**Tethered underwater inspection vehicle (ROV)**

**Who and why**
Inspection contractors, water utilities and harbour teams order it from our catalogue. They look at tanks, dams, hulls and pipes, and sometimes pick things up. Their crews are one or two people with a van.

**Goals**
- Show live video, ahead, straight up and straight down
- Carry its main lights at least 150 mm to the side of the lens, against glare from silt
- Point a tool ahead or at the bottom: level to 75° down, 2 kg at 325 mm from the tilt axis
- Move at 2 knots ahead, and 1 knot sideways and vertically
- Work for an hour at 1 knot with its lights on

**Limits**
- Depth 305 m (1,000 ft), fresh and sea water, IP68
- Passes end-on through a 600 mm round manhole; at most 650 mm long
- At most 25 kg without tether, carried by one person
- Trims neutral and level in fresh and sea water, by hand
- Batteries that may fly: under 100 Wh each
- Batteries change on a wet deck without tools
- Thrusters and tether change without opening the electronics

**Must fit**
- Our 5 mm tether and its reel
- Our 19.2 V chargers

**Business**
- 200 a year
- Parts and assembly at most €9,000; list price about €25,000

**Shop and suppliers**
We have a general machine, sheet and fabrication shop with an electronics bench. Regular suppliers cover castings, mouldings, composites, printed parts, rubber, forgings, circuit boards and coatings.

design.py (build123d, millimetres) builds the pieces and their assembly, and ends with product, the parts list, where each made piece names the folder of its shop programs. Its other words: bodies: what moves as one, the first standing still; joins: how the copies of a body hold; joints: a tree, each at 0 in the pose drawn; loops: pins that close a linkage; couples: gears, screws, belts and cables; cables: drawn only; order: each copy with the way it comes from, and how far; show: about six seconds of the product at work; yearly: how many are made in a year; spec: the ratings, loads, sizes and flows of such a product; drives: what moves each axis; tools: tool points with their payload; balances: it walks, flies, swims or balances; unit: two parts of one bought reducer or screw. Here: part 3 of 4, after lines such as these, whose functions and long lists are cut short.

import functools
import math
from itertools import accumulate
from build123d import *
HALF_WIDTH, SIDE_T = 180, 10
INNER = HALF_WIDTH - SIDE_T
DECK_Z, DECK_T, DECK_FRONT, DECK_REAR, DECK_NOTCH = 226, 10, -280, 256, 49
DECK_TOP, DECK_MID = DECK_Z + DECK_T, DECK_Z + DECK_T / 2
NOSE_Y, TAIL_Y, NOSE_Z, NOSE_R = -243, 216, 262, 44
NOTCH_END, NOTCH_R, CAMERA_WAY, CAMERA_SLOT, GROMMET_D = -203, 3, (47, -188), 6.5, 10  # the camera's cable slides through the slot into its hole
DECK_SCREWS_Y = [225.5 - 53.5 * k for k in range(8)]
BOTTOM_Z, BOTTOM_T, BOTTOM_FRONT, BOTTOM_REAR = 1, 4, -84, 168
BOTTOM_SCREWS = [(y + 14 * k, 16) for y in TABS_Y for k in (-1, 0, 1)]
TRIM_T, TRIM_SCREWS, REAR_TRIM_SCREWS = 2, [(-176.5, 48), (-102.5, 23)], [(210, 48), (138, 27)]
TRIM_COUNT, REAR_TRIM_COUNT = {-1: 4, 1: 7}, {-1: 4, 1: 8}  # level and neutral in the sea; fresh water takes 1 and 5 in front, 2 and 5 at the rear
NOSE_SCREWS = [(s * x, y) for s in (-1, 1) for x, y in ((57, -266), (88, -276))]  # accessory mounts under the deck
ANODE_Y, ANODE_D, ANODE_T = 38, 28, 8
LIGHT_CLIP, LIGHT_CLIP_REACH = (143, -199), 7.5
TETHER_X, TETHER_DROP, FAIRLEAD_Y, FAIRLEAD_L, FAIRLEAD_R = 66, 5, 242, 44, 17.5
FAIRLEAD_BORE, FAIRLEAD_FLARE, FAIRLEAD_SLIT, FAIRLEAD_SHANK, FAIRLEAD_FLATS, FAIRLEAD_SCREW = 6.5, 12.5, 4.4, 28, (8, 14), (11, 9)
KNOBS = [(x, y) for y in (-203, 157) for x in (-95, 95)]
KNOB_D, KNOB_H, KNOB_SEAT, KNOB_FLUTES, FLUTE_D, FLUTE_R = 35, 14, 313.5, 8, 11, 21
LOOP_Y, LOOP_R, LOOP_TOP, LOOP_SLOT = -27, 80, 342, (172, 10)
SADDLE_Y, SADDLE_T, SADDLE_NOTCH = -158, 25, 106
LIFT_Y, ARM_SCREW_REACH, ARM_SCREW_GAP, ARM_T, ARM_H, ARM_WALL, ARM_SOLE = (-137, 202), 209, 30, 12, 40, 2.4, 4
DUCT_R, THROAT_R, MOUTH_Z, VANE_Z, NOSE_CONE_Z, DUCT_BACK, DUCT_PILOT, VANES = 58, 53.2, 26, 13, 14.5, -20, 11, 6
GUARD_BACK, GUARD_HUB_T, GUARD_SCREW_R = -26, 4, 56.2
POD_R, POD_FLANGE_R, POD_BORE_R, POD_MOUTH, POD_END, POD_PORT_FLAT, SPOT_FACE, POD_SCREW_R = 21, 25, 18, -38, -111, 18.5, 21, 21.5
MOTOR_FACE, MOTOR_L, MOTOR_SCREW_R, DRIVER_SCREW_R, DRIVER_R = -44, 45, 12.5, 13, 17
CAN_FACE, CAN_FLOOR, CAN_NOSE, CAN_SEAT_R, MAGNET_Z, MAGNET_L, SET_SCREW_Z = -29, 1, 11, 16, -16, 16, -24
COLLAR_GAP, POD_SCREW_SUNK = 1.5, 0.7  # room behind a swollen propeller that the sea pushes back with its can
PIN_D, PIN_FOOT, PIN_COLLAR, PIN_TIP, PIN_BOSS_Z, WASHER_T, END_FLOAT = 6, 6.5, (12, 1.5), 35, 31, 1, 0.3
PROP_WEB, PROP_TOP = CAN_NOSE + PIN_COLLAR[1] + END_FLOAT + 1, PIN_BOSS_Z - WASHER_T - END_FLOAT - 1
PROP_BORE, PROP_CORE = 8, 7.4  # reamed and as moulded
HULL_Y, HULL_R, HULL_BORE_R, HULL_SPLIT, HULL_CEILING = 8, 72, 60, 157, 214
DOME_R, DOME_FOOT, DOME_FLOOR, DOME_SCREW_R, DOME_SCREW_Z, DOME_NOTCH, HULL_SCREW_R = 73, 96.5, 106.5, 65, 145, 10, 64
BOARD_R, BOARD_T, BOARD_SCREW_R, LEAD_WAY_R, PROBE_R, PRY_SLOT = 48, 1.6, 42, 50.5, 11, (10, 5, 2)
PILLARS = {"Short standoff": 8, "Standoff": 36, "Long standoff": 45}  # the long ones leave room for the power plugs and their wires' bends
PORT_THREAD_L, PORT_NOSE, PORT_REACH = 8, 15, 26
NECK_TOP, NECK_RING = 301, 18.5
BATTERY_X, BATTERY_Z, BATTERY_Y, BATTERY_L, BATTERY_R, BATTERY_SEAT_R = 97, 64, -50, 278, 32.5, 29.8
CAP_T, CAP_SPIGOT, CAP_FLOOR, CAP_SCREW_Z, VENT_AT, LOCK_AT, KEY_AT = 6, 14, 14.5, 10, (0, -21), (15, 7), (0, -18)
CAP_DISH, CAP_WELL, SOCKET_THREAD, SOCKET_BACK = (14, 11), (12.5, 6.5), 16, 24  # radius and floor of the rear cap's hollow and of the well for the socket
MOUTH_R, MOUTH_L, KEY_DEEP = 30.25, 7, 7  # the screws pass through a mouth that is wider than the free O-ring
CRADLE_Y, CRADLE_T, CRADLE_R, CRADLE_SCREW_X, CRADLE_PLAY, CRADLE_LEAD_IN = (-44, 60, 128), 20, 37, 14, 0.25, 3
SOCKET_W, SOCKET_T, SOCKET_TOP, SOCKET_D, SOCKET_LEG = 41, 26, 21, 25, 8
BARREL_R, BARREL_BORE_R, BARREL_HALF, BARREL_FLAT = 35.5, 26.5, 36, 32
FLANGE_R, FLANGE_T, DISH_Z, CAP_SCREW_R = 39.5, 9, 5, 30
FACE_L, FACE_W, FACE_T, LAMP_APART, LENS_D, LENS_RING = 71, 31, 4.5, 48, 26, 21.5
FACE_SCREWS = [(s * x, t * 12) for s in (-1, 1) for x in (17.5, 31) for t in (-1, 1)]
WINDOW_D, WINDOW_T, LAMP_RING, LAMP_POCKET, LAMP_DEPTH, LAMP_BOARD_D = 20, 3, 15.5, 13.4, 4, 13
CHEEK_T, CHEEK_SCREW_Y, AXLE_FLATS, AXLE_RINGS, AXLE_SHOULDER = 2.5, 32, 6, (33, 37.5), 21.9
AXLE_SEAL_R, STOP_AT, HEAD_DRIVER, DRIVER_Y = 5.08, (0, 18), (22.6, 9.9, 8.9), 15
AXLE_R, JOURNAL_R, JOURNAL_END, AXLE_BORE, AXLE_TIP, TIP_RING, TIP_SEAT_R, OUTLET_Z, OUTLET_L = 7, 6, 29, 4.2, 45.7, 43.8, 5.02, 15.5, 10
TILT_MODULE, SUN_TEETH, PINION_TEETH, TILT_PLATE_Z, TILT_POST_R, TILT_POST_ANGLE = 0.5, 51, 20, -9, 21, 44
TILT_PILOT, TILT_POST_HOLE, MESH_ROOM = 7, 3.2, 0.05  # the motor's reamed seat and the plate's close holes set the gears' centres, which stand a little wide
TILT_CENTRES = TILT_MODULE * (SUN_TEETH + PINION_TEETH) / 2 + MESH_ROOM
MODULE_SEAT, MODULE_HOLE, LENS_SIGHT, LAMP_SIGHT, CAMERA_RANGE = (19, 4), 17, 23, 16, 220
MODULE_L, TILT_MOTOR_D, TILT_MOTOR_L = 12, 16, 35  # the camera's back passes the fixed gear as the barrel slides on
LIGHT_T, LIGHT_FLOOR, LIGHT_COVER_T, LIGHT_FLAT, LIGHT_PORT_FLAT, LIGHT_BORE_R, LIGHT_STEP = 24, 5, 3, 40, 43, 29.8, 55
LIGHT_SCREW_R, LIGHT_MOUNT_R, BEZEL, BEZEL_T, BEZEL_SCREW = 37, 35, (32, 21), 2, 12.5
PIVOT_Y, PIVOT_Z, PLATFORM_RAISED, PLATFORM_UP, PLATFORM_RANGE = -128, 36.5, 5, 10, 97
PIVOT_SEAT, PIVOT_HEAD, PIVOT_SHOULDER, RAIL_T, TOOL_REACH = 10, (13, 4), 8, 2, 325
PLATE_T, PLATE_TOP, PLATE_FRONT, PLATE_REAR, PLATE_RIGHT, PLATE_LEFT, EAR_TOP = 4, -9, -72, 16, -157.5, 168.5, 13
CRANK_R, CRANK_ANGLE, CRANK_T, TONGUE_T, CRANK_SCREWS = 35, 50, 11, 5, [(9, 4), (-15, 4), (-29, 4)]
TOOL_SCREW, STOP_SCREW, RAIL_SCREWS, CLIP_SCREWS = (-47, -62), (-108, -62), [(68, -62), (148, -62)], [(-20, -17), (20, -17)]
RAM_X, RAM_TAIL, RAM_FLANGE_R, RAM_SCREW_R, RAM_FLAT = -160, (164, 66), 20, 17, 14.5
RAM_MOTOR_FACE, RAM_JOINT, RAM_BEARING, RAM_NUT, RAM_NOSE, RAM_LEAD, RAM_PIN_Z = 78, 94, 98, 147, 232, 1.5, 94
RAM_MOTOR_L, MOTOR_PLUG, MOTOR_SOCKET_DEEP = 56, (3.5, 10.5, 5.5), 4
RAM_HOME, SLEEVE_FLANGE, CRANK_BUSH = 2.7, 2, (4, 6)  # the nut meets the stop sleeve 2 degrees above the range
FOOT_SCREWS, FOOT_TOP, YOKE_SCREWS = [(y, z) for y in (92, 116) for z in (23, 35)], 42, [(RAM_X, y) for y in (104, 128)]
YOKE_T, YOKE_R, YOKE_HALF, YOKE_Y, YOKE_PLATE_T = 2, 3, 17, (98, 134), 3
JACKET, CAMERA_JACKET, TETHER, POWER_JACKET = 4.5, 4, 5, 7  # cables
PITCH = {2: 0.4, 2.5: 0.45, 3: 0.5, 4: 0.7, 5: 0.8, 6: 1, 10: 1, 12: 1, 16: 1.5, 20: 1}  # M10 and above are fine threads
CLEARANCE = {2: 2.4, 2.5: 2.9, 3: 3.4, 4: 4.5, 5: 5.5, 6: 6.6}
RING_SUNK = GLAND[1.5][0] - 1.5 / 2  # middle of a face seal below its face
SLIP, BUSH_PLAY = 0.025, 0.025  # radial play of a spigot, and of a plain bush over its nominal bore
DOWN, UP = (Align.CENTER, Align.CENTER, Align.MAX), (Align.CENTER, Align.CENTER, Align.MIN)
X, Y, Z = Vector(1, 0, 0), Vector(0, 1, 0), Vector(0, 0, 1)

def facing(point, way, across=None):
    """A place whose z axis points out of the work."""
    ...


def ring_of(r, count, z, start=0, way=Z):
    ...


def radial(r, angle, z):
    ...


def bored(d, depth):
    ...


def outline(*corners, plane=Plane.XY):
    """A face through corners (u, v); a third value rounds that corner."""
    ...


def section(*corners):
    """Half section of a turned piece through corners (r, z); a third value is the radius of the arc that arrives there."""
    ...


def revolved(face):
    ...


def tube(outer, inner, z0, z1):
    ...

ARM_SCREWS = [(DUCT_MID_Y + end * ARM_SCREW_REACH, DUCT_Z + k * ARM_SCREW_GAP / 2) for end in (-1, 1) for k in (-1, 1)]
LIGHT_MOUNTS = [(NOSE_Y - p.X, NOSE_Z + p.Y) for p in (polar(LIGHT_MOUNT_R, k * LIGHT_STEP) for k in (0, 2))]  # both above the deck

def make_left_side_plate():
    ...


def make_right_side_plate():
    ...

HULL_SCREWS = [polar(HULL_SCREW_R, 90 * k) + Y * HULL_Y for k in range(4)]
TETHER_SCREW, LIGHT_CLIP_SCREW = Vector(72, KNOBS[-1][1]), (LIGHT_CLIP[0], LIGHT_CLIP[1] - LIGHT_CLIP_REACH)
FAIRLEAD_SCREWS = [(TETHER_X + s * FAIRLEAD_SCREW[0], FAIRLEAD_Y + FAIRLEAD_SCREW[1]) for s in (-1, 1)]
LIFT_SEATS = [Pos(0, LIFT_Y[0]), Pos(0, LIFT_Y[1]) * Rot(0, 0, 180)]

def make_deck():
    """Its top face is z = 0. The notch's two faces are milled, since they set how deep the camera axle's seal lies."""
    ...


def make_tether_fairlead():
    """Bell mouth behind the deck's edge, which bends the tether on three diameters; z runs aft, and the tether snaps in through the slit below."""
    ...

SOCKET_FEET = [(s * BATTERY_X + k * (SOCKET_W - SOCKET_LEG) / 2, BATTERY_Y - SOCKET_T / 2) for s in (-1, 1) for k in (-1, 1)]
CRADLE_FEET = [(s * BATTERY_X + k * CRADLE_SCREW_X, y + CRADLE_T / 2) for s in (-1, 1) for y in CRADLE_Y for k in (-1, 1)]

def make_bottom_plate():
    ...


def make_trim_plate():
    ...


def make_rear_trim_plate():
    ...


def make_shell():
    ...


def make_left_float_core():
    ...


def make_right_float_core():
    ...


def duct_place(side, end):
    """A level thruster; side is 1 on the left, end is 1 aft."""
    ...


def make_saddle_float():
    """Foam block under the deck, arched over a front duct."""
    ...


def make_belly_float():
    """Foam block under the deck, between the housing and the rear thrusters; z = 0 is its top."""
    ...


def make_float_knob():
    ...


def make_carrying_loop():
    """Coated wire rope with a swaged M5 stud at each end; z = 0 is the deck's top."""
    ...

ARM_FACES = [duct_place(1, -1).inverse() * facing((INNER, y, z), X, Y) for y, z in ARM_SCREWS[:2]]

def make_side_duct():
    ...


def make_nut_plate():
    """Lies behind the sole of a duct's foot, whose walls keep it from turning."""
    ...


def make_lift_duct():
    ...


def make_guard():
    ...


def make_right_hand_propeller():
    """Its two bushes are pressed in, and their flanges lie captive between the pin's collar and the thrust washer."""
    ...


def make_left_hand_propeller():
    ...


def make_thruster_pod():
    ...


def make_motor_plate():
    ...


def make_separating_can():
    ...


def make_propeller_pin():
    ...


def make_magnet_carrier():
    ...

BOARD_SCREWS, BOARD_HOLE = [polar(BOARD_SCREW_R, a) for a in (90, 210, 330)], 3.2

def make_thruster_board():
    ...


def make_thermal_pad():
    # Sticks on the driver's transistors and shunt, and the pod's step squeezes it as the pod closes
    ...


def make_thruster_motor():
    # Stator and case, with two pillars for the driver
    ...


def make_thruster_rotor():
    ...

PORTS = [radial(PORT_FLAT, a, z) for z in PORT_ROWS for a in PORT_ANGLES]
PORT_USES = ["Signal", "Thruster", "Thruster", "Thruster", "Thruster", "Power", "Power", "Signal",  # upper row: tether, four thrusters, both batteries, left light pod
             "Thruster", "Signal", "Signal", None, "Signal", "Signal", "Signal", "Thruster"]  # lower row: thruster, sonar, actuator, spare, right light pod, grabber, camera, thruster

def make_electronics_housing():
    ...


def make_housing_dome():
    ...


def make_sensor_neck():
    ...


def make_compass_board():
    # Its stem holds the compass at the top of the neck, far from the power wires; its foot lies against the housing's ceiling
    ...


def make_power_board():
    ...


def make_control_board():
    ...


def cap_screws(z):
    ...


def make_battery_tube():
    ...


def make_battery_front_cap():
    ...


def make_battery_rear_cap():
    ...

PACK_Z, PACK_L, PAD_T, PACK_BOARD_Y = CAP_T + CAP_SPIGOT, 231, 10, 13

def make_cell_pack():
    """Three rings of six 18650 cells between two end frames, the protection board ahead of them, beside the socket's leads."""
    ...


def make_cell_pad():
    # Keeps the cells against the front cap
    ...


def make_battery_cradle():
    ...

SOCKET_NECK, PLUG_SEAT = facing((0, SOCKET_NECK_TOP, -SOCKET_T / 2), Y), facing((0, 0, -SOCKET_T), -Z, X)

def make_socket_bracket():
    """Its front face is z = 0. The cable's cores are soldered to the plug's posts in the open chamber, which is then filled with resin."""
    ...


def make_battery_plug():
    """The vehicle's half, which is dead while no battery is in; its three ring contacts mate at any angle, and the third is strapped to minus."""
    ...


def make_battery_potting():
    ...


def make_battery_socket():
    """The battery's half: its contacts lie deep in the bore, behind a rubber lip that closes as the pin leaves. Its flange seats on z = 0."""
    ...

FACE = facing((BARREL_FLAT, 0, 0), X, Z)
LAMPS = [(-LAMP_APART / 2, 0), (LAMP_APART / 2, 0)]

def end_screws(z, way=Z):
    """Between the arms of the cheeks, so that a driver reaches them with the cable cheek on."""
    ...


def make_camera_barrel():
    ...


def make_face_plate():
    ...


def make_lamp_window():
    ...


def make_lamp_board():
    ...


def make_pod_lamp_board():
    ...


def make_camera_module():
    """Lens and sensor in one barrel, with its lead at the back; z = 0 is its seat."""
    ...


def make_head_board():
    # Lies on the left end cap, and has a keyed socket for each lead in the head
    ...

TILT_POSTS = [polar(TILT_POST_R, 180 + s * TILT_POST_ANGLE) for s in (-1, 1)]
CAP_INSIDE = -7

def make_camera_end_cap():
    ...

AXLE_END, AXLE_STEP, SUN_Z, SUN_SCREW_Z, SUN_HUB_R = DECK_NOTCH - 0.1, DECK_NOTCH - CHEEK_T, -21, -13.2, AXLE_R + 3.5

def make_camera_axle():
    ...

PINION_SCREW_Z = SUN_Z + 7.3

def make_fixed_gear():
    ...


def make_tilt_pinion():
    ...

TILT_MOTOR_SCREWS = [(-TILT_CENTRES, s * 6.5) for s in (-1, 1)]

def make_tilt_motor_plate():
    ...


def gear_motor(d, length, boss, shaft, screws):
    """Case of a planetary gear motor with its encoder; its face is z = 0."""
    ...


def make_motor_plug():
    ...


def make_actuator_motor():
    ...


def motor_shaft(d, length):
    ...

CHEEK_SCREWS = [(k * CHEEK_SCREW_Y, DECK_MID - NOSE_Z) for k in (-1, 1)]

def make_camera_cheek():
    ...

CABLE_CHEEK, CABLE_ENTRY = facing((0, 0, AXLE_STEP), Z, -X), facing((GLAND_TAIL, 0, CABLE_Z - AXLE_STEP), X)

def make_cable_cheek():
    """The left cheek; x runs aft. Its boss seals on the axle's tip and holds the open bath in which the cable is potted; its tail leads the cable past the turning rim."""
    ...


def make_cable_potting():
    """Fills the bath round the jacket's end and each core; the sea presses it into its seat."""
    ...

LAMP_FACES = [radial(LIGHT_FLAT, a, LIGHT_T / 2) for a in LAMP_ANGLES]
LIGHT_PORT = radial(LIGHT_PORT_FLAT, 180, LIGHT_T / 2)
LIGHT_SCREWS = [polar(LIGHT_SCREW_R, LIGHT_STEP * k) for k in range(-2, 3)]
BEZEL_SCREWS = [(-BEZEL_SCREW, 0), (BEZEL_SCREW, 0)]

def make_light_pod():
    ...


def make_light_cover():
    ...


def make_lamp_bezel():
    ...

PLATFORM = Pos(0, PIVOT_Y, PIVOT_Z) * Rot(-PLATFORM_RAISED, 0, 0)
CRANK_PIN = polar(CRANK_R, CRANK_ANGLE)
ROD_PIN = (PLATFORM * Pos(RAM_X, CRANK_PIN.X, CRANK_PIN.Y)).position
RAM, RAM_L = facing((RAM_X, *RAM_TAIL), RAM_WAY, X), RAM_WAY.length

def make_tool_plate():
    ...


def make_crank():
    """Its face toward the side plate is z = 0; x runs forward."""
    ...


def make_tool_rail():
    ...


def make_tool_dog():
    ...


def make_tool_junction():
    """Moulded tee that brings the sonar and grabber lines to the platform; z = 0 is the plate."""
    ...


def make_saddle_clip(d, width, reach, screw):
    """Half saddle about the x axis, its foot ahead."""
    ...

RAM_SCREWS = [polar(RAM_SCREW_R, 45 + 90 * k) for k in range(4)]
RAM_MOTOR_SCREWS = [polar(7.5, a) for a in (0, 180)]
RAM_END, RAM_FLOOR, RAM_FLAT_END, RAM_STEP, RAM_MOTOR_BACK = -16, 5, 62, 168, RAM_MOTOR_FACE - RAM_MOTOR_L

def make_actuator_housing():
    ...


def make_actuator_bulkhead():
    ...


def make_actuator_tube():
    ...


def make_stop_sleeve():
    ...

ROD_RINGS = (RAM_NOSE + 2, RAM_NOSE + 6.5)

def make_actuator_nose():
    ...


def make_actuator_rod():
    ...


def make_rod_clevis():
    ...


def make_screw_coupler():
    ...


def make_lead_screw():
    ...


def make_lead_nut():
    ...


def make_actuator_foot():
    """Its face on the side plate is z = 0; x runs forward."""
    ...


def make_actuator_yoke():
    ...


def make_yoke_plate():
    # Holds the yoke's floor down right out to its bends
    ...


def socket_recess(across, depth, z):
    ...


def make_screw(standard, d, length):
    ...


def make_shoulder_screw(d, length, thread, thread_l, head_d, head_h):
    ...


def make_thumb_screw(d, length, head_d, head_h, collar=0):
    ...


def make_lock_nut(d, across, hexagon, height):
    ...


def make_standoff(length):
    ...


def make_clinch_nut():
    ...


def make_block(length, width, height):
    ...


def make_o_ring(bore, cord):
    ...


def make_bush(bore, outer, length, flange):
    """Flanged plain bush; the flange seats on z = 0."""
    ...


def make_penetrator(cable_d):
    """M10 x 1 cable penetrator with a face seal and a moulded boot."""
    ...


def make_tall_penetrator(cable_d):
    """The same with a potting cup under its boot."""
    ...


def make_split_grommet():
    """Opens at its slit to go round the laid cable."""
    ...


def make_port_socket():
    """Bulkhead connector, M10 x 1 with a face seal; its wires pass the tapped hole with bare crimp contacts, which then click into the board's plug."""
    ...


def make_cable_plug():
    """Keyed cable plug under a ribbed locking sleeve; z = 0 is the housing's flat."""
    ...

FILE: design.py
def make_vacuum_port():
    """Stays tight in the dome while its plug is out for the pump."""
    with BuildPart() as body:
        revolve(section((1.5, -20), (5, -20), (5, 0), (15.5, 0), (15.5, 4.2), (14.7, 5), (6.2, 5), (6.2, 3), (3, 3), (3, -5), (1.5, -5)), Axis.Z)
        with Locations(ring_of(11, 2, 5)):
            bored(3, 3)  # for a pin spanner
    return body.part


def make_plug(head_d, head_h, length=8, d=10):
    """Screw plug with a face seal."""
    with BuildPart() as plug:
        revolve(section((0, -length), (d / 2, -length), (d / 2, 0), (head_d / 2, 0), (head_d / 2, head_h - 0.8), (head_d / 2 - 0.8, head_h), (0, head_h)), Axis.Z)
        socket_recess(d / 2, 2.5, head_h)
    return plug.part


def make_tether_grip():
    """Wire mesh sleeve that tightens on the tether as it pulls; its eye hangs under z = 0."""
    aside, sleeve = TETHER_X - TETHER_SCREW.X, 62
    with BuildPart() as grip:
        with BuildSketch():
            Circle(6)
            add(outline((-5, -2), (aside - 1.5, 22), (aside - 1.5, 30), (aside + 1.5, 30), (aside + 1.5, 24), (3, 4)))
        extrude(amount=-2)
        with Locations(facing((aside, 22, -TETHER_DROP), -Y)):
            Cylinder(3.6, sleeve, align=DOWN)
            bored(TETHER + 0.1, sleeve)
        bored(CLEARANCE[5], 2)
    return grip.part


# ---------------------------------------------------------------- where each copy stands, and the order of assembly

PLACES, BODIES, JOINS = {}, {"frame": []}, []


class Bench:
    """Builds up one unit in its own coordinates, noting each copy's place, body and step."""

    def __init__(self, origin=Location(), body="frame"):
        self.origin, self.body, self.steps = origin, body, []

    def way(self, direction):
        return [round(v, 5) for v in (self.origin * Pos(direction)).position - self.origin.position]

    def copy(self, piece, place=Location(), body=None):
        PLACES.setdefault(piece, []).append(self.origin * place)
        name = f"{piece}-{len(PLACES[piece])}"
        BODIES.setdefault(body or self.body, []).append(name)
        return name

    def put(self, names, way=None, travel=40):
        self.steps.append({"put": names, **({"from": self.way(way), "travel": travel} if way else {})})

    def fit(self, piece, place=Location(), way=None, travel=40, body=None):
        name = self.copy(piece, place, body)
        self.put([name], way, travel)
        return name

    def insert(self, piece, places, travel=30, body=None):
        """Screws and the like: each comes in along its own axis, parallel ones in one step."""
        names, steps = [], {}
        for place in places:
            names.append(self.copy(piece, place, body))
            steps.setdefault(tuple(round(v, 5) for v in Plane(place).z_dir), []).append(names[-1])
        for way, some in steps.items():
            self.put(some, Vector(way), travel)
        return names

    def mount(self, unit, name, way=None, travel=60, path=None):
        """Takes in a unit that was built aside."""
        self.steps.append({"group": name, "steps": unit.steps})
        if path:
            self.steps.append({"put": ["@" + name], "path": [self.way(move) for move in path]})
        else:
            self.put(["@" + name], way, travel)

    def pour(self, resin, place, into):
        name = self.copy(resin, place)
        self.steps.append({"put": [name], "in_place": "poured"})
        join(name, into, "glue")

    def aside(self, body=None):
        return Bench(self.origin, body or self.body)


def join(a, b, how):
    JOINS.append([a, b, how])


def up(z):
    return Pos(0, 0, z)


def thruster(name, place, duct_piece, hand, turned=0):
    spins, unit = f"{name} propeller", Bench(place)
    unit.fit("Motor plate")
    unit.fit("O-ring 33.5x1.5", up(POD_MOUTH - 3), -Z, 10)
    motor = [unit.copy("Thruster motor"), unit.copy("Thruster rotor", body=spins)]
    unit.put(motor, -Z)
    unit.insert("Cap screw M3x10", ring_of(MOTOR_SCREW_R, 2, POD_MOUTH))
    board_z = MOTOR_FACE - MOTOR_L - 3
    driver = unit.fit("Thruster board", facing((0, 0, board_z), -Z, X), -Z)
    unit.insert("Cap screw M2.5x6", ring_of(DRIVER_SCREW_R, 2, board_z - BOARD_T, way=-Z))
    join(unit.fit("Thermal pad", facing((0, 0, board_z - BOARD_T), -Z, X), -Z), driver, "glue")
    carrier = unit.fit("Magnet carrier", way=Z, body=spins)
    unit.insert("Set screw M3x5", [radial(7, 0, SET_SCREW_Z)], body=spins)
    inner = unit.fit("Inner magnet ring", up(MAGNET_Z), Z, body=spins)
    pod = unit.aside()  # its cable goes in first; the cores reach out of its mouth to the board, and coil up as it closes
    pod.fit("Thruster pod")
    pod.insert("Pod penetrator", [radial(POD_PORT_FLAT, 90, POD_END)], 12)
    unit.mount(pod, f"{name} pod", -Z, 70)
    can = unit.aside()
    join(can.fit("Separating can"), can.fit("Propeller pin", way=Z), "press")
    can.fit("O-ring 29.5x1.5", up(CAN_FACE - 2.8), -Z, 10)
    unit.mount(can, f"{name} can", Z)
    unit.fit("Guard", way=Z, travel=50)
    unit.insert("Cap screw M2.5x25", ring_of(POD_SCREW_R, 3, GUARD_BACK + GUARD_HUB_T - POD_SCREW_SUNK, 30))
    wet = unit.aside(spins)
    prop = wet.fit(f"{hand} hand propeller")
    outer = wet.fit("Outer magnet ring", up(MAGNET_Z), -Z)
    for seat in (facing((0, 0, PROP_WEB), -Z), up(PROP_TOP)):
        join(*wet.insert("Propeller bush", [seat]), prop, "press")
    unit.mount(wet, spins, Z)
    unit.fit("Thrust washer", up(PIN_BOSS_Z - WASHER_T), Z)
    join(inner, carrier, "glue")
    join(outer, prop, "glue")
    join(outer, inner, "magnet")  # an eight-pole coupling through the can's wall, which slips at about 1.3 N m
    shroud = unit.fit(duct_piece, Rot(0, 0, turned), Z, 60)
    if duct_piece == "Side duct":
        for seat in (Rot(0, 0, turned) * face * up(-ARM_SOLE - 0.1) for face in ARM_FACES):
            join(unit.fit("Nut plate", seat, Y * math.copysign(1, seat.position.Y), 15), shroud, "glue")
    unit.insert("Tapping screw 2.9x13", ring_of(GUARD_SCREW_R, VANES if duct_piece == "Side duct" else 3, GUARD_BACK, 60, -Z), 14)
    THRUSTERS[name] = (place, motor)
    return unit


def electronics():
    unit = Bench(Pos(0, HULL_Y, 0))
    unit.fit("Electronics housing")
    unit.fit("O-ring 18.5x1.5", up(DECK_Z - RING_SUNK), Z)
    neck = unit.fit("Sensor neck", way=Z)
    unit.fit("Depth sensor", up(NECK_TOP), Z)  # its plug, 5 wide, drops down the empty bore, and goes into the compass board's foot
    join(unit.fit("Compass board", facing((0, -BOARD_T / 2, HULL_CEILING), Y, -X), -Z, 140), neck, "glue")
    for use, place in zip(PORT_USES, PORTS):
        for piece in (f"{use} port", f"{use} cable plug") if use else ("Port plug",):
            unit.insert(piece, [place], 16)
    z = HULL_CEILING
    for board, pillar in (("Power board", "Short standoff"), ("Control board", "Long standoff")):
        unit.insert(pillar, [facing(p + Z * z, -Z) for p in BOARD_SCREWS], 70)
        z -= PILLARS[pillar]
        unit.fit(board, facing((0, 0, z), -Z, -X), -Z, 60)
        z -= BOARD_T
    unit.insert("Cap screw M3x6", [facing(p + Z * z, -Z) for p in BOARD_SCREWS])
    dome = unit.aside()
    dome.fit("Housing dome")
    dome.fit("O-ring 116x2.5", up(HULL_SPLIT + 5), Z, 10)
    dome.insert("Vacuum port", [facing((0, 0, DOME_FOOT), -Z)], 24)
    dome.fit("Leak probe", up(DOME_FLOOR), Z, 70)
    dome.fit("Bulkhead nut", up(DOME_FLOOR + BOARD_T), Z, 70)
    dome.insert("Vacuum plug", [facing((0, 0, DOME_FOOT - 3), -Z)], 12)
    unit.mount(dome, "dome", -Z, 30)
    unit.insert("Cap screw M4x20", ring_of(DOME_SCREW_R, 6, DOME_SCREW_Z, way=-Z))
    return unit


def lamp(unit, seat, piece="Lamp board"):
    """Board, seal and window of one lamp; returns the board, which is bedded in alumina-filled epoxy."""
    board, = unit.insert(piece, [seat * up(-LAMP_DEPTH)], 12)
    unit.insert("O-ring 15.5x1.5", [seat * up(-RING_SUNK)], 12)
    unit.insert("Lamp window", [seat], 12)
    return board


def end_cap(place):
    cap = Bench(CAMERA * place, "camera")
    disc = cap.fit("Camera end cap")
    cap.fit("O-ring 50.5x1.5", up(-3.8), -Z, 12)
    join(*cap.insert("Camera bush", [facing((0, 0, -13), -Z)]), disc, "press")
    return cap, disc


def camera_head():
    """All that is wired stands on the left end cap, and is plugged in and tilted through its range in the open; the barrel then slides over it."""
    unit = Bench(CAMERA, "camera")
    left, right = up(BARREL_HALF), facing((0, 0, -BARREL_HALF), -Z, X)
    motor_at = facing((-TILT_CENTRES, 0, TILT_PLATE_Z + 2), -Z, X)
    cap, disc = end_cap(left)
    unit.mount(cap, "left end cap")
    unit.insert("Standoff", [facing(p + HEAD_BOARD.position, -Z) for p in TILT_POSTS])
    for piece, place in (("Head board", HEAD_BOARD), ("Head lamp driver", Pos(0, DRIVER_Y) * HEAD_BOARD)):
        join(*unit.insert(piece, [place], 50), disc, "glue")
    drive = unit.aside()
    drive.fit("Tilt motor plate", up(TILT_PLATE_Z))
    TILT["motor"] = [drive.copy("Tilt motor", motor_at), drive.copy("Tilt motor shaft", motor_at, "tilt pinion")]
    drive.put(TILT["motor"], Z)
    drive.insert("Cap screw M2x6", [facing((x, y, TILT_PLATE_Z), -Z) for x, y in TILT_MOTOR_SCREWS])
    TILT["pinion"] = drive.fit("Tilt pinion", Pos(-TILT_CENTRES, 0, 0), -Z, body="tilt pinion")
    drive.insert("Set screw M2x3", [Pos(-TILT_CENTRES, 0, 0) * radial(4, 180, PINION_SCREW_Z)], body="tilt pinion")
    unit.mount(drive, "tilt drive", -Z, 50)
    unit.insert("Cap screw M3x6", [facing(p + Z * TILT_PLATE_Z, -Z) for p in TILT_POSTS])
    axle = unit.aside("frame")
    axle.fit("Camera axle")
    TILT["gear"] = axle.fit("Fixed gear", way=-Z, travel=50)
    axle.insert("Set screw M3x4", [radial(SUN_HUB_R, 180, SUN_SCREW_Z)])
    for s in (-1, 1):
        for z in AXLE_RINGS:
            axle.fit("O-ring 7.5x1.5", up(s * z), Z * s, 20)
    unit.mount(axle, "camera axle", -Z, 80)
    unit.fit("O-ring 7.5x1.5", up(TIP_RING), Z, 10, "frame")
    entry = Bench(CAMERA * CABLE_CHEEK)  # its cores go down the axle with bare crimp contacts, which then click into their plug
    entry.pour("Cable potting", Location(), entry.fit("Cable cheek"))
    unit.mount(entry, "cable cheek", Z, 10)
    front = unit.aside()  # its three leads are plugged in with the barrel 30 short of home, and fold into their loops as it closes
    barrel = front.fit("Camera barrel")
    join(*front.insert("Camera module", [FACE * up(-MODULE_SEAT[1])]), barrel, "glue")
    front.insert("O-ring 21.5x1.5", [FACE * up(-RING_SUNK)])
    front.insert("Lens cover", [FACE])
    for spot in LAMPS:
        join(lamp(front, FACE * Pos(*spot)), barrel, "glue")
    front.insert("Face plate", [FACE])
    front.insert("Cap screw M2.5x6", [FACE * Pos(x, y, FACE_T - 2.2) for x, y in FACE_SCREWS])
    unit.mount(front, "camera barrel", -Z, 90)
    cap, _ = end_cap(right)
    cap.insert("Camera stop", [Pos(*STOP_AT, DISH_Z + 4)])
    unit.mount(cap, "right end cap", -Z)
    unit.insert("Countersunk screw M3x12", [place * p for place in (right, left) for p in end_screws(DISH_Z)])
    unit.insert("Camera cheek", [facing((0, 0, -AXLE_STEP), -Z, X)], 10, "frame")
    unit.insert("Axle screw", [facing((0, 0, -DECK_NOTCH), -Z)], body="frame")
    return unit


def light_pod(side):
    unit = Bench(facing((side * HALF_WIDTH, NOSE_Y, NOSE_Z), X * side, -Y))
    pod = unit.fit("Light pod")
    for face in LAMP_FACES:
        join(lamp(unit, face * up(-WINDOW_T), "Pod lamp board"), pod, "glue")
        unit.insert("Lamp bezel", [face], 10)
        unit.insert("Countersunk screw M2x6", [face * Pos(x, y, BEZEL_T) for x, y in BEZEL_SCREWS], 10)
    unit.insert("Penetrator", [LIGHT_PORT], 12)
    join(unit.fit("Lamp driver", up(LIGHT_FLOOR), Z), pod, "glue")
    cover = unit.aside()
    cover.fit("Light cover", up(LIGHT_T))
    cover.fit("O-ring 57x1.5", up(LIGHT_T - 2.8), -Z, 10)
    unit.mount(cover, f"{SIDES[side]} light cover", Z, 20)
    unit.insert("Button screw M3x8", [Pos(p + Z * (LIGHT_T + LIGHT_COVER_T)) for p in LIGHT_SCREWS])
    return unit


def side_frame(side):
    unit = Bench()
    plate = unit.fit(f"{SIDES[side].capitalize()} side plate", facing((side * HALF_WIDTH, 0, 0), X * side, Y * side))
    join(*unit.insert("Pivot bush", [facing((side * INNER, PIVOT_Y, PIVOT_Z), X * -side)]), plate, "press")
    unit.mount(light_pod(side), f"{SIDES[side]} light pod", X * side, 20)
    unit.insert("Countersunk screw M4x16", [facing((side * INNER, y, z), X * -side) for y, z in LIGHT_MOUNTS])
    return unit


def battery(side):
    unit = Bench(BATTERIES[side])
    rear = facing((0, 0, BATTERY_L), -Z, -X)
    unit.fit("Battery tube")
    for end, place, way in (("front", Location(), -Z), ("rear", rear, Z)):
        cap = Bench(unit.origin * place)
        lid = cap.fit(f"Battery {end} cap")
        cap.fit("O-ring 57x1.5", up(CAP_T + CAP_SPIGOT - 3.5), Z, 10)
        if end == "front":
            cap.insert("Battery socket", [facing((0, 0, CAP_WELL[1]), -Z)], 30)
            join(*cap.insert("Battery dowel", [facing((*KEY_AT, KEY_DEEP), -Z)], 12), lid, "press")
            pack = cap.fit("Cell pack", up(PACK_Z), Z)
            join(pack, lid, "glue")
            join(cap.fit("Cell pad", up(PACK_Z + PACK_L), Z), pack, "glue")
        else:
            cap.insert("Vent plug", [facing(VENT_AT, -Z)], 12)
        unit.mount(cap, f"{SIDES[side]} battery's {end} cap", way, BATTERY_L)
        unit.insert("Countersunk screw M2.5x8", [place * p for p in cap_screws(CAP_SCREW_Z)], 14)
    return unit


def battery_tray():
    unit = Bench()
    unit.fit("Bottom plate")
    unit.put([unit.copy("Battery cradle", facing((s * BATTERY_X, y + CRADLE_T, BATTERY_Z), -Y, X)) for s in SIDES for y in CRADLE_Y], Z)
    for s in SIDES:
        inlet = Bench(BRACKETS[s])
        bracket = inlet.fit("Socket bracket")
        inlet.insert("Battery plug", [PLUG_SEAT], 20)
        inlet.insert("Battery penetrator", [SOCKET_NECK], 12)
        inlet.pour("Battery potting", Location(), bracket)
        unit.mount(inlet, f"{SIDES[s]} socket bracket", -Y)
    unit.insert("Countersunk screw M4x16", [facing((x, y, BOTTOM_Z), -Z) for x, y in SOCKET_FEET + CRADLE_FEET])
    unit.fit("Anode", Pos(0, ANODE_Y, BOTTOM_Z + BOTTOM_T), Z)  # the bare threads bond frame, housing and light pods to it
    unit.insert("Button screw M4x12", [Pos(0, ANODE_Y, BOTTOM_Z + BOTTOM_T + ANODE_T)])
    return unit

def tool_platform():
    unit = Bench(PLATFORM, "platform")
    plate = unit.fit("Tool plate")
    join(*unit.insert("Clinch nut", [facing((*TOOL_SCREW, PLATE_TOP - PLATE_T), -Z)]), plate, "press")
    crank = unit.fit("Crank", facing((PLATE_RIGHT - CRANK_T, 0, 0), -X, -Y), -X)
    join(*unit.insert("Crank bush", [facing((PLATE_RIGHT - TONGUE_T, CRANK_PIN.X, CRANK_PIN.Y), X)], 10), crank, "press")
    unit.insert("Button screw M4x14", [facing((PLATE_RIGHT + PLATE_T, y, z), X) for y, z in CRANK_SCREWS])
    (x0, y), (x1, _) = RAIL_SCREWS
    unit.fit("Tool rail", Pos((x0 + x1) / 2, y, PLATE_TOP), Z)
    unit.insert("Button screw M4x6", [Pos(x, y, PLATE_TOP + RAIL_T) for x, y in RAIL_SCREWS])
    tee = unit.fit("Tool junction", up(PLATE_TOP), Z)
    for clip in unit.insert("Junction clip", [Pos(x, 0, PLATE_TOP) for x, _ in CLIP_SCREWS]):
        join(clip, tee, "clamp")
    unit.insert("Button screw M4x6", [Pos(x, y, PLATE_TOP + 1) for x, y in CLIP_SCREWS])
    unit.insert("Button screw M4x10", [Pos(*STOP_SCREW, PLATE_TOP)])
    unit.fit("Tool dog", Pos(*TOOL_SCREW, PLATE_TOP), Z)
    unit.insert("Tool thumb screw", [Pos(*TOOL_SCREW, PLATE_TOP + 8)])
    unit.insert("Lock nut M4", [facing((*STOP_SCREW, PLATE_TOP - PLATE_T), -Z)])
    return unit


def actuator():
    unit = Bench(RAM, "actuator")
    bulkhead = unit.fit("Actuator bulkhead")
    unit.fit("O-ring 22.5x1.5", up(RAM_JOINT - 4), -Z, 20)
    unit.fit("O-ring 25.5x1.5", up(RAM_BEARING + 3.5), Z, 10)
    RAM_PARTS["motor"] = [unit.copy("Actuator motor", up(RAM_MOTOR_FACE)), unit.copy("Actuator motor shaft", up(RAM_MOTOR_FACE), "lead screw")]
    unit.put(RAM_PARTS["motor"], -Z)
    unit.insert("Cap screw M2x8", [Pos(p + Z * (RAM_MOTOR_FACE + 4)) for p in RAM_MOTOR_SCREWS])
    spindle = unit.aside("lead screw")
    screw = spindle.copy("Lead screw")
    nut = spindle.copy("Lead nut", body="rod")
    spindle.put([screw, nut])
    spindle.fit("Stop sleeve", way=-Z, travel=70, body="actuator")
    rings = [spindle.copy("Bearing inner ring", up(RAM_BEARING)), spindle.copy("Bearing outer ring", up(RAM_BEARING), "actuator")]
    spindle.put(rings, -Z)
    coupler = spindle.fit("Screw coupler", way=-Z)
    join(*spindle.insert("Coupler pin", [radial(-5, 90, RAM_PIN_Z)]), coupler, "press")
    join(rings[0], screw, "press")
    join(rings[1], bulkhead, "press")
    spindle.fit("Actuator rod", way=Z, travel=70, body="rod")
    unit.mount(spindle, "spindle", Z)
    join(unit.fit("Motor plug", up(RAM_MOTOR_BACK + MOTOR_SOCKET_DEEP), -Z, 10), RAM_PARTS["motor"][0], "press")
    housing = unit.aside()  # its cable goes in first; the cores reach out of its mouth to the motor's plug, and coil up as it closes
    housing.fit("Actuator housing")
    housing.insert("Penetrator", [facing((0, 0, RAM_END), -Z)], 12)
    unit.mount(housing, "actuator housing", -Z, 90)
    unit.fit("Actuator tube", way=Z, travel=200)
    unit.insert("Cap screw M2.5x20", [Pos(p + Z * (RAM_BEARING + 10)) for p in RAM_SCREWS])
    nose = unit.aside()
    nose.fit("Actuator nose")
    nose.fit("O-ring 18.5x1.5", up(RAM_NOSE - 3), -Z, 20)
    for z in ROD_RINGS:
        nose.fit("O-ring 11.5x1.5", up(z), Z, 20)
    unit.mount(nose, "actuator nose", Z)
    unit.fit("Rod clevis", way=Z, body="rod")
    stand = Bench()
    stand.fit("Actuator foot", facing((-INNER, 0, 0), -X, -Y))
    yoke = stand.fit("Actuator yoke", way=Z)
    stand.fit("Yoke plate", up(FOOT_TOP + YOKE_T), Z)
    stand.insert("Countersunk screw M4x12", [Pos(x, y, FOOT_TOP + YOKE_T + YOKE_PLATE_T) for x, y in YOKE_SCREWS])
    for bush in stand.insert("Tail bush", [facing((RAM_X + s * YOKE_HALF, *RAM_TAIL), X * s) for s in SIDES]):
        join(bush, yoke, "press")
    stand.mount(unit, "actuator", Z)
    stand.insert("Tail pin", [facing((RAM_X + s * (RAM_FLAT + 4), *RAM_TAIL), X * s) for s in SIDES], body="actuator")
    return stand


def vehicle():
    rov = Bench()
    deck = rov.fit("Deck", up(DECK_TOP))
    rov.mount(electronics(), "electronics", -Z, 90)
    rov.insert("Countersunk screw M5x20", [Pos(p + Z * DECK_TOP) for p in HULL_SCREWS])
    for name, seat, hand in zip(("front lift", "rear lift"), LIFT_SEATS, ("Right", "Left")):
        unit = thruster(name, seat * up(DECK_TOP - GUARD_BACK), "Lift duct", hand)
        rov.mount(unit, f"{name} thruster", Z, 130)
        rov.insert("Tapping screw 2.9x25", [unit.origin * p for p in ring_of(GUARD_SCREW_R, 3, GUARD_BACK - DECK_T, way=-Z)])
    rov.mount(camera_head(), "camera head", Z)
    rov.insert("Button screw M3x10", [facing((s * AXLE_STEP, NOSE_Y + y, NOSE_Z + z), X * -s) for s in SIDES for y, z in CHEEK_SCREWS], 12)
    join(*rov.insert("Deck grommet", [facing((*CAMERA_WAY, DECK_Z), -Z, Y)]), deck, "press")
    rov.insert("Button screw M4x6", [facing((x, y, DECK_Z), -Z) for x, y in NOSE_SCREWS])
    rov.fit("Carrying loop", Pos(0, LOOP_Y, DECK_TOP), Z)
    rov.insert("Lock nut M5", [facing((s * LOOP_R, LOOP_Y, DECK_Z), -Z) for s in SIDES], 10)
    rov.insert("Float stud", [Pos(x, y, KNOB_SEAT + KNOB_H - 0.5) for x, y in KNOBS])
    rov.fit("Tether grip", Pos(TETHER_SCREW + Z * DECK_Z), -Z)
    rov.insert("Button screw M5x10", [facing(TETHER_SCREW + Z * (DECK_Z - 2), -Z)])
    for s in SIDES:
        join(rov.fit("Saddle float", facing((0, SADDLE_Y + SADDLE_T * (s > 0), 0), Y * -s, X * s), -Z), deck, "glue")
    join(rov.fit("Belly float", up(DECK_Z), -Z, 140), deck, "glue")

    def side_screws(s, length, spots):
        rov.insert(f"Countersunk screw M4x{length}", [facing((s * HALF_WIDTH, y, z), X * s) for y, z in spots])

    for s in SIDES:
        rov.mount(side_frame(s), f"{SIDES[s]} side", X * s, 30)
        side_screws(s, 20, [(y, DECK_MID) for y in DECK_SCREWS_Y])
        if s < 0:
            rov.mount(battery_tray(), "battery tray", X, 30)
            rov.mount(tool_platform(), "tool platform", X, 30)
        side_screws(s, 16, BOTTOM_SCREWS)
        rov.insert("Pivot pin", [facing((s * (PLATE_LEFT + PIVOT_SHOULDER), PIVOT_Y, PIVOT_Z), X * s)], body="platform")
    rov.insert("Lock nut M5", [PLATFORM * facing((PLATE_LEFT - PLATE_T, 0, 0), -X)], 10, "platform")
    rov.insert("Cable clip", [facing((*LIGHT_CLIP, DECK_Z), -Z, -X)], 10)
    rov.insert("Button screw M3x8", [facing((*LIGHT_CLIP_SCREW, DECK_Z - 1), -Z)], 12)
    rov.mount(actuator(), "actuator on its foot", path=[Z * 32, X * -90])
    side_screws(-1, 20, FOOT_SCREWS)
    rov.insert("Rod pin", [facing(ROD_PIN - X * 5, -X)], body="rod")
    rov.insert("Lock nut M3", [facing(ROD_PIN + X * 5, X)], 8, "rod")
    for end, word in ((-1, "front"), (1, "rear")):
        for s in SIDES:
            name = f"{word} {SIDES[s]}"
            unit = thruster(name, duct_place(s, end), "Side duct", "Right" if s * end > 0 else "Left", 180 * (s * end > 0))
            rov.mount(unit, f"{name} thruster", Plane(unit.origin).z_dir, 150)
            side_screws(s, 20, [(y, z) for y, z in ARM_SCREWS if y * end > 0])
    rov.fit("Tether fairlead", facing((TETHER_X, FAIRLEAD_Y, DECK_Z - TETHER_DROP), Y, -X), Y, 50)
    rov.insert("Button screw M4x20", [facing((x, y, DECK_Z - TETHER_DROP - FAIRLEAD_FLATS[0]), -Z) for x, y in FAIRLEAD_SCREWS], 24)
    for piece, counts, screws in (("Trim plate", TRIM_COUNT, TRIM_SCREWS), ("Rear trim plate", REAR_TRIM_COUNT, REAR_TRIM_SCREWS)):
        for s, count in counts.items():
            for k in range(count):
                rov.fit(piece, facing((s * (HALF_WIDTH + (k + 0.5) * TRIM_T) - TRIM_T / 2, 0, 0), X, Y), X * s, 10)
            rov.insert("Trim screw M5x25" if count > 5 else "Trim screw M5x20", [facing((s * (HALF_WIDTH + count * TRIM_T), y, z), X * s) for y, z in screws])
    buoy = Bench()
    halves = buoy.fit("Right float core"), buoy.fit("Left float core", way=X)
    shell = buoy.fit("Shell", way=Z, travel=100)
    for a, b in (halves, *((half, shell) for half in halves)):
        join(a, b, "glue")
    rov.mount(buoy, "float", Z, 120)
    rov.insert("Float knob", [Pos(x, y, KNOB_SEAT + 0.04) for x, y in KNOBS])
    for s in SIDES:
        rov.mount(battery(s), f"{SIDES[s]} battery", Y, 340)
        rov.insert("Battery screw", [facing((s * BATTERY_X + LOCK_AT[0], BATTERY_Y - SOCKET_T, BATTERY_Z + LOCK_AT[1]), -Y)], 34)
    return rov.steps


SIDES = {-1: "right", 1: "left"}
CAMERA = facing((0, NOSE_Y, NOSE_Z), X, -Y)
HEAD_BOARD = facing((0, 0, BARREL_HALF + CAP_INSIDE), -Z, X)
BATTERIES = {s: facing((s * BATTERY_X, BATTERY_Y, BATTERY_Z), Y, -X) for s in SIDES}
BRACKETS = {s: facing((s * BATTERY_X, BATTERY_Y - SOCKET_T, BATTERY_Z), -Y, X) for s in SIDES}
THRUSTERS, TILT, RAM_PARTS = {}, {}, {}
ORDER = vehicle()


def placed(piece, shape):
    return [place * shape for place in PLACES[piece]]


if __name__ == "__main__":
    assembly = Compound(children=[
        *placed("Deck", make_deck()),  # Deck
        *placed("Electronics housing", make_electronics_housing()),  # Electronics housing
        *placed("Penetrator", make_penetrator(TETHER)),  # Penetrator
        *placed("Standoff", make_standoff(PILLARS["Standoff"])),  # Standoff
        *placed("Short standoff", make_standoff(PILLARS["Short standoff"])),  # Short standoff
        *placed("Long standoff", make_standoff(PILLARS["Long standoff"])),  # Long standoff
        *placed("Pod penetrator", make_tall_penetrator(JACKET)),  # Pod penetrator
        *placed("Battery penetrator", make_penetrator(POWER_JACKET)),  # Battery penetrator
        *placed("Power port", make_port_socket()),  # Power port
        *placed("Power cable plug", make_cable_plug()),  # Power cable plug
        *placed("Thruster port", make_port_socket()),  # Thruster port
        *placed("Thruster cable plug", make_cable_plug()),  # Thruster cable plug
        *placed("Signal port", make_port_socket()),  # Signal port
        *placed("Signal cable plug", make_cable_plug()),  # Signal cable plug
        *placed("Power board", make_power_board()),  # Power board
        *placed("Control board", make_control_board()),  # Control board
        *placed("Housing dome", make_housing_dome()),  # Housing dome
        *placed("Sensor neck", make_sensor_neck()),  # Sensor neck
        *placed("Compass board", make_compass_board()),  # Compass board
        *placed("Motor plate", make_motor_plate()),  # Motor plate
        *placed("Thruster motor", make_thruster_motor()),  # Thruster motor
        *placed("Thruster rotor", make_thruster_rotor()),  # Thruster rotor
        *placed("Thruster board", make_thruster_board()),  # Thruster board
        *placed("Thermal pad", make_thermal_pad()),  # Thermal pad
        *placed("Magnet carrier", make_magnet_carrier()),  # Magnet carrier
        *placed("Thruster pod", make_thruster_pod()),  # Thruster pod
        *placed("Separating can", make_separating_can()),  # Separating can
        *placed("Guard", make_guard()),  # Guard
        *placed("Right hand propeller", make_right_hand_propeller()),  # Right hand propeller
        *placed("Lift duct", make_lift_duct()),  # Lift duct
        *placed("Left hand propeller", make_left_hand_propeller()),  # Left hand propeller
        *placed("Camera end cap", make_camera_end_cap()),  # Camera end cap
        *placed("Camera axle", make_camera_axle()),  # Camera axle
        *placed("Fixed gear", make_fixed_gear()),  # Fixed gear
        *placed("Tilt motor plate", make_tilt_motor_plate()),  # Tilt motor plate
        *placed("Tilt pinion", make_tilt_pinion()),  # Tilt pinion
        *placed("Camera barrel", make_camera_barrel()),  # Camera barrel
        *placed("Camera module", make_camera_module()),  # Camera module
        *placed("Head board", make_head_board()),  # Head board
        *placed("Lamp board", make_lamp_board()),  # Lamp board
        *placed("Pod lamp board", make_pod_lamp_board()),  # Pod lamp board
        *placed("Lamp window", make_lamp_window()),  # Lamp window
        *placed("Face plate", make_face_plate()),  # Face plate
        *placed("Camera cheek", make_camera_cheek()),  # Camera cheek
        *placed("Cable cheek", make_cable_cheek()),  # Cable cheek
        *placed("Carrying loop", make_carrying_loop()),  # Carrying loop
        *placed("Tether grip", make_tether_grip()),  # Tether grip
        *placed("Tether fairlead", make_tether_fairlead()),  # Tether fairlead
        *placed("Saddle float", make_saddle_float()),  # Saddle float
        *placed("Belly float", make_belly_float()),  # Belly float
        *placed("Right side plate", make_right_side_plate()),  # Right side plate
        *placed("Light pod", make_light_pod()),  # Light pod
        *placed("Lamp bezel", make_lamp_bezel()),  # Lamp bezel
        *placed("Light cover", make_light_cover()),  # Light cover
        *placed("Bottom plate", make_bottom_plate()),  # Bottom plate
        *placed("Battery cradle", make_battery_cradle()),  # Battery cradle
        *placed("Socket bracket", make_socket_bracket()),  # Socket bracket
        *placed("Battery socket", make_battery_socket()),  # Battery socket
        *placed("Battery potting", make_battery_potting()),  # Battery potting
        *placed("Tool plate", make_tool_plate()),  # Tool plate
        *placed("Crank", make_crank()),  # Crank
        *placed("Tool rail", make_tool_rail()),  # Tool rail
        *placed("Tool junction", make_tool_junction()),  # Tool junction
        *placed("Junction clip", make_saddle_clip(22, 12, -CLIP_SCREWS[0][1], 4)),  # Junction clip
        *placed("Cable clip", make_saddle_clip(5, 10, LIGHT_CLIP_REACH, 3)),  # Cable clip
        *placed("Tool dog", make_tool_dog()),  # Tool dog
        *placed("Left side plate", make_left_side_plate()),  # Left side plate
        *placed("Actuator bulkhead", make_actuator_bulkhead()),  # Actuator bulkhead
        *placed("Lead screw", make_lead_screw()),  # Lead screw
        *placed("Lead nut", make_lead_nut()),  # Lead nut
        *placed("Screw coupler", make_screw_coupler()),  # Screw coupler
        *placed("Actuator rod", make_actuator_rod()),  # Actuator rod
        *placed("Rod clevis", make_rod_clevis()),  # Rod clevis
        *placed("Stop sleeve", make_stop_sleeve()),  # Stop sleeve
        *placed("Actuator housing", make_actuator_housing()),  # Actuator housing
        *placed("Actuator tube", make_actuator_tube()),  # Actuator tube
        *placed("Actuator nose", make_actuator_nose()),  # Actuator nose
        *placed("Actuator foot", make_actuator_foot()),  # Actuator foot
        *placed("Actuator yoke", make_actuator_yoke()),  # Actuator yoke
        *placed("Side duct", make_side_duct()),  # Side duct
        *placed("Trim plate", make_trim_plate()),  # Trim plate
        *placed("Rear trim plate", make_rear_trim_plate()),  # Rear trim plate
        *placed("Left float core", make_left_float_core()),  # Left float core
        *placed("Right float core", make_right_float_core()),  # Right float core
        *placed("Shell", make_shell()),  # Shell
        *placed("Float knob", make_float_knob()),  # Float knob
        *placed("Battery tube", make_battery_tube()),  # Battery tube
        *placed("Battery front cap", make_battery_front_cap()),  # Battery front cap
        *placed("Battery plug", make_battery_plug()),  # Battery plug
        *placed("Battery rear cap", make_battery_rear_cap()),  # Battery rear cap
        *placed("Cell pack", make_cell_pack()),  # Cell pack
        *placed("Cell pad", make_cell_pad()),  # Cell pad
        *placed("Port plug", make_plug(18, 9)),  # Port plug
        *placed("Vacuum port", make_vacuum_port()),  # Vacuum port
        *placed("Vacuum plug", make_plug(12, 2, 6, 6)),  # Vacuum plug
        *placed("Anode", tube(ANODE_D, CLEARANCE[4], 0, ANODE_T)),  # Anode
        *placed("Battery dowel", revolved(section((0, 0), (1.7, 0), (2, 0.5), (2, 27), (1.4, 28), (0, 28)))),  # Battery dowel
        *placed("Clinch nut", make_clinch_nut()),  # Clinch nut
        *placed("Crank bush", tube(CRANK_BUSH[1], CRANK_BUSH[0] + 2 * BUSH_PLAY, 0, TONGUE_T)),  # Crank bush
        *placed("Bulkhead nut", make_lock_nut(10, 16, 8, 8)),  # Bulkhead nut
        *placed("Leak probe", tube(26, 10.3, 0, BOARD_T)),  # Leak probe
        *placed("Head lamp driver", make_block(*HEAD_DRIVER)),  # Head lamp driver
        *placed("Cable potting", make_cable_potting()),  # Cable potting
        *placed("Camera stop", make_shoulder_screw(5, 4, 4, 5, 9, 3)),  # Camera stop
        *placed("Axle screw", make_screw("FLANGED", 4, 6)),  # Axle screw
        *placed("Yoke plate", make_yoke_plate()),  # Yoke plate
        *placed("Depth sensor", make_plug(20, 3.5)),  # Depth sensor
        *placed("Inner magnet ring", tube(24.5, 18, 0, MAGNET_L)),  # Inner magnet ring
        *placed("Outer magnet ring", tube(39, 32, 0, MAGNET_L)),  # Outer magnet ring
        *placed("Propeller bush", make_bush(PIN_D, PROP_BORE, 6, PIN_COLLAR[0])),  # Propeller bush
        *placed("Propeller pin", make_propeller_pin()),  # Propeller pin
        *placed("Thrust washer", tube(PIN_COLLAR[0], PIN_D + 0.1, 0, WASHER_T)),  # Thrust washer
        *placed("Camera bush", make_bush(2 * JOURNAL_R, 2 * JOURNAL_R + 2, 7, 18)),  # Camera bush
        *placed("Tilt motor", gear_motor(TILT_MOTOR_D, TILT_MOTOR_L, TILT_PILOT - 0.02, 3, [(0, y) for _, y in TILT_MOTOR_SCREWS])),  # Tilt motor
        *placed("Tilt motor shaft", motor_shaft(3, 13.5)),  # Tilt motor shaft
        *placed("Lens cover", tube(LENS_D, 0, 0, WINDOW_T)),  # Lens cover
        *placed("Lock nut M5", make_lock_nut(5, 8, 4.7, 6.2)),  # Lock nut M5
        *placed("Float stud", tube(6, 0, -100, 0)),  # Float stud
        *placed("Pivot bush", make_bush(8, 10, 7, 15)),  # Pivot bush
        *placed("Deck grommet", make_split_grommet()),  # Deck grommet
        *placed("Lamp driver", tube(40, 0, 0, 10)),  # Lamp driver
        *placed("Tool thumb screw", make_thumb_screw(4, 19, 16, 8, 16)),  # Tool thumb screw
        *placed("Lock nut M4", make_lock_nut(4, 7, 3.2, 5)),  # Lock nut M4
        *placed("Pivot pin", make_shoulder_screw(8, PIVOT_SHOULDER, 5, 11, 12, 3)),  # Pivot pin
        *placed("Actuator motor", make_actuator_motor()),  # Actuator motor
        *placed("Actuator motor shaft", motor_shaft(4, 10.5)),  # Actuator motor shaft
        *placed("Motor plug", make_motor_plug()),  # Motor plug
        *placed("Bearing inner ring", tube(12.5, 8, 0, 7)),  # Bearing inner ring
        *placed("Bearing outer ring", tube(22, 12.7, 0, 7)),  # Bearing outer ring
        *placed("Coupler pin", tube(2, 0, 0, 10)),  # Coupler pin
        *placed("Tail pin", make_shoulder_screw(6, 4, 4, 5.3, 9, 2.5)),  # Tail pin
        *placed("Tail bush", make_bush(6, 8, 3, 12)),  # Tail bush
        *placed("Rod pin", make_shoulder_screw(4, 10, 3, 5, 7, 3)),  # Rod pin
        *placed("Lock nut M3", make_lock_nut(3, 5.5, 2.4, 4)),  # Lock nut M3
        *placed("Nut plate", make_nut_plate()),  # Nut plate
        *placed("Trim screw M5x25", make_thumb_screw(5, 25, 12, 10)),  # Trim screw M5x25
        *placed("Trim screw M5x20", make_thumb_screw(5, 20, 12, 10)),  # Trim screw M5x20
        *placed("Vent plug", make_plug(14, 6)),  # Vent plug
        *placed("Battery screw", make_thumb_screw(4, 31, 11, 7)),  # Battery screw
        *placed("Button screw M3x10", make_screw("ISO7380", 3, 10)),  # Button screw M3x10
        *placed("Button screw M3x8", make_screw("ISO7380", 3, 8)),  # Button screw M3x8
        *placed("Button screw M4x10", make_screw("ISO7380", 4, 10)),  # Button screw M4x10
        *placed("Button screw M4x12", make_screw("ISO7380", 4, 12)),  # Button screw M4x12
        *placed("Button screw M4x14", make_screw("ISO7380", 4, 14)),  # Button screw M4x14
        *placed("Button screw M4x20", make_screw("ISO7380", 4, 20)),  # Button screw M4x20
        *placed("Button screw M4x6", make_screw("ISO7380", 4, 6)),  # Button screw M4x6
        *placed("Button screw M5x10", make_screw("ISO7380", 5, 10)),  # Button screw M5x10
        *placed("Cap screw M2.5x20", make_screw("ISO4762", 2.5, 20)),  # Cap screw M2.5x20
        *placed("Cap screw M2.5x25", make_screw("ISO4762", 2.5, 25)),  # Cap screw M2.5x25
        *placed("Cap screw M2.5x6", make_screw("ISO4762", 2.5, 6)),  # Cap screw M2.5x6
        *placed("Cap screw M2x6", make_screw("ISO4762", 2, 6)),  # Cap screw M2x6
        *placed("Cap screw M2x8", make_screw("ISO4762", 2, 8)),  # Cap screw M2x8
        *placed("Cap screw M3x10", make_screw("ISO4762", 3, 10)),  # Cap screw M3x10
        *placed("Cap screw M3x6", make_screw("ISO4762", 3, 6)),  # Cap screw M3x6
        *placed("Cap screw M4x20", make_screw("ISO4762", 4, 20)),  # Cap screw M4x20
        *placed("Countersunk screw M2x6", make_screw("ISO10642", 2, 6)),  # Countersunk screw M2x6
        *placed("Countersunk screw M2.5x8", make_screw("ISO10642", 2.5, 8)),  # Countersunk screw M2.5x8
        *placed("Countersunk screw M3x12", make_screw("ISO10642", 3, 12)),  # Countersunk screw M3x12
        *placed("Countersunk screw M4x12", make_screw("ISO10642", 4, 12)),  # Countersunk screw M4x12
        *placed("Countersunk screw M4x16", make_screw("ISO10642", 4, 16)),  # Countersunk screw M4x16
        *placed("Countersunk screw M4x20", make_screw("ISO10642", 4, 20)),  # Countersunk screw M4x20
        *placed("Countersunk screw M5x20", make_screw("ISO10642", 5, 20)),  # Countersunk screw M5x20
        *placed("O-ring 11.5x1.5", make_o_ring(11.5, 1.5)),  # O-ring 11.5x1.5
        *placed("O-ring 116x2.5", make_o_ring(116, 2.5)),  # O-ring 116x2.5
        *placed("O-ring 15.5x1.5", make_o_ring(15.5, 1.5)),  # O-ring 15.5x1.5
        *placed("O-ring 18.5x1.5", make_o_ring(18.5, 1.5)),  # O-ring 18.5x1.5
        *placed("O-ring 21.5x1.5", make_o_ring(21.5, 1.5)),  # O-ring 21.5x1.5
        *placed("O-ring 22.5x1.5", make_o_ring(22.5, 1.5)),  # O-ring 22.5x1.5
        *placed("O-ring 25.5x1.5", make_o_ring(25.5, 1.5)),  # O-ring 25.5x1.5
        *placed("O-ring 29.5x1.5", make_o_ring(29.5, 1.5)),  # O-ring 29.5x1.5
        *placed("O-ring 33.5x1.5", make_o_ring(33.5, 1.5)),  # O-ring 33.5x1.5
        *placed("O-ring 50.5x1.5", make_o_ring(50.5, 1.5)),  # O-ring 50.5x1.5

        *placed("O-ring 57x1.5", make_o_ring(57, 1.5)),  # O-ring 57x1.5
        *placed("O-ring 7.5x1.5", make_o_ring(7.5, 1.5)),  # O-ring 7.5x1.5
        *placed("Set screw M2x3", make_screw("ISO4026", 2, 3)),  # Set screw M2x3
        *placed("Set screw M3x4", make_screw("ISO4026", 3, 4)),  # Set screw M3x4
        *placed("Set screw M3x5", make_screw("ISO4026", 3, 5)),  # Set screw M3x5
        *placed("Tapping screw 2.9x13", make_screw("TAPPING", 2.9, 13)),  # Tapping screw 2.9x13
        *placed("Tapping screw 2.9x25", make_screw("TAPPING", 2.9, 25)),  # Tapping screw 2.9x25
    ])


def made(material, finish, *threads):
    return {"material": material, "finish": finish, **({"threads": list(threads)} if threads else {})}


def bought(name, material, finish, grams=None, *threads):
    return {"bought": name, "material": material, "finish": finish, **({"grams": grams} if grams else {}), **({"threads": list(threads)} if threads else {})}


def thread(male, d, z0, z1, at=(0, 0), pitch=None):
    return {"male": male, "d": d, "pitch": pitch or PITCH[d], "from": [at[0], at[1], z0], "to": [at[0], at[1], z1]}


def stainless(name, grams=None, *threads):
    return bought(name, STAINLESS, "stainless steel", grams, *threads)


def catalogue(piece):
    """Screws in A4 stainless and nitrile O-rings, by the size in their names. Threads in metal take a medium thread-locker, but for the thumb screws'."""
    kind, size = piece.rsplit(" ", 1)
    if kind == "O-ring":
        return bought(f"ORING {size}", "rubber NBR", "black rubber")
    return stainless(f"{STANDARDS[kind]} {size}")


ALU, SHEET_ALU, STAINLESS, ACETAL = "aluminium 6061-T6", "aluminium 5052-H32", "stainless steel 316", "acetal (POM)"
BLACK, MATT, GREY = "#19191b anodised aluminium", "#1e1e20 plastic", "#46484c plastic"
STANDARDS = {"Cap screw": "ISO4762", "Button screw": "ISO7380", "Countersunk screw": "ISO10642", "Set screw": "ISO4026", "Tapping screw": "TAPPING", "Lock nut": "ISO10511"}
PORT_THREAD = thread(True, 10, 0, -PORT_THREAD_L)
THRUSTER_MOTOR = "brushless inrunner motor 35 x 45, 19.2 V 150 W, 200 KV, 0.35 N m, with two ball bearings"
TILT_MOTOR = "planetary gear motor 16 mm, 9 V, 20 rpm, 0.3 N m, 256:1, encoder"
RAM_MOTOR = "planetary gear motor 22 mm, 18 V, 200 rpm, 0.5 N m, 53:1, encoder"
LEAD_SCREW = "lead screw Tr8x1.5 with bronze nut, machined end"
WET_CONNECTOR = "wet-mate power connector, 3 ring contacts, 30 A, 305 m"
WET_BUSH = "PPS with solid lubricant"  # takes up under 0.1 % of water
CONNECTORS = {"Power": "2 poles, 25 A", "Thruster": "3 poles, 12 A", "Signal": "10 poles, 3 A"}
MOTOR_BACK = MOTOR_FACE - MOTOR_L - 3
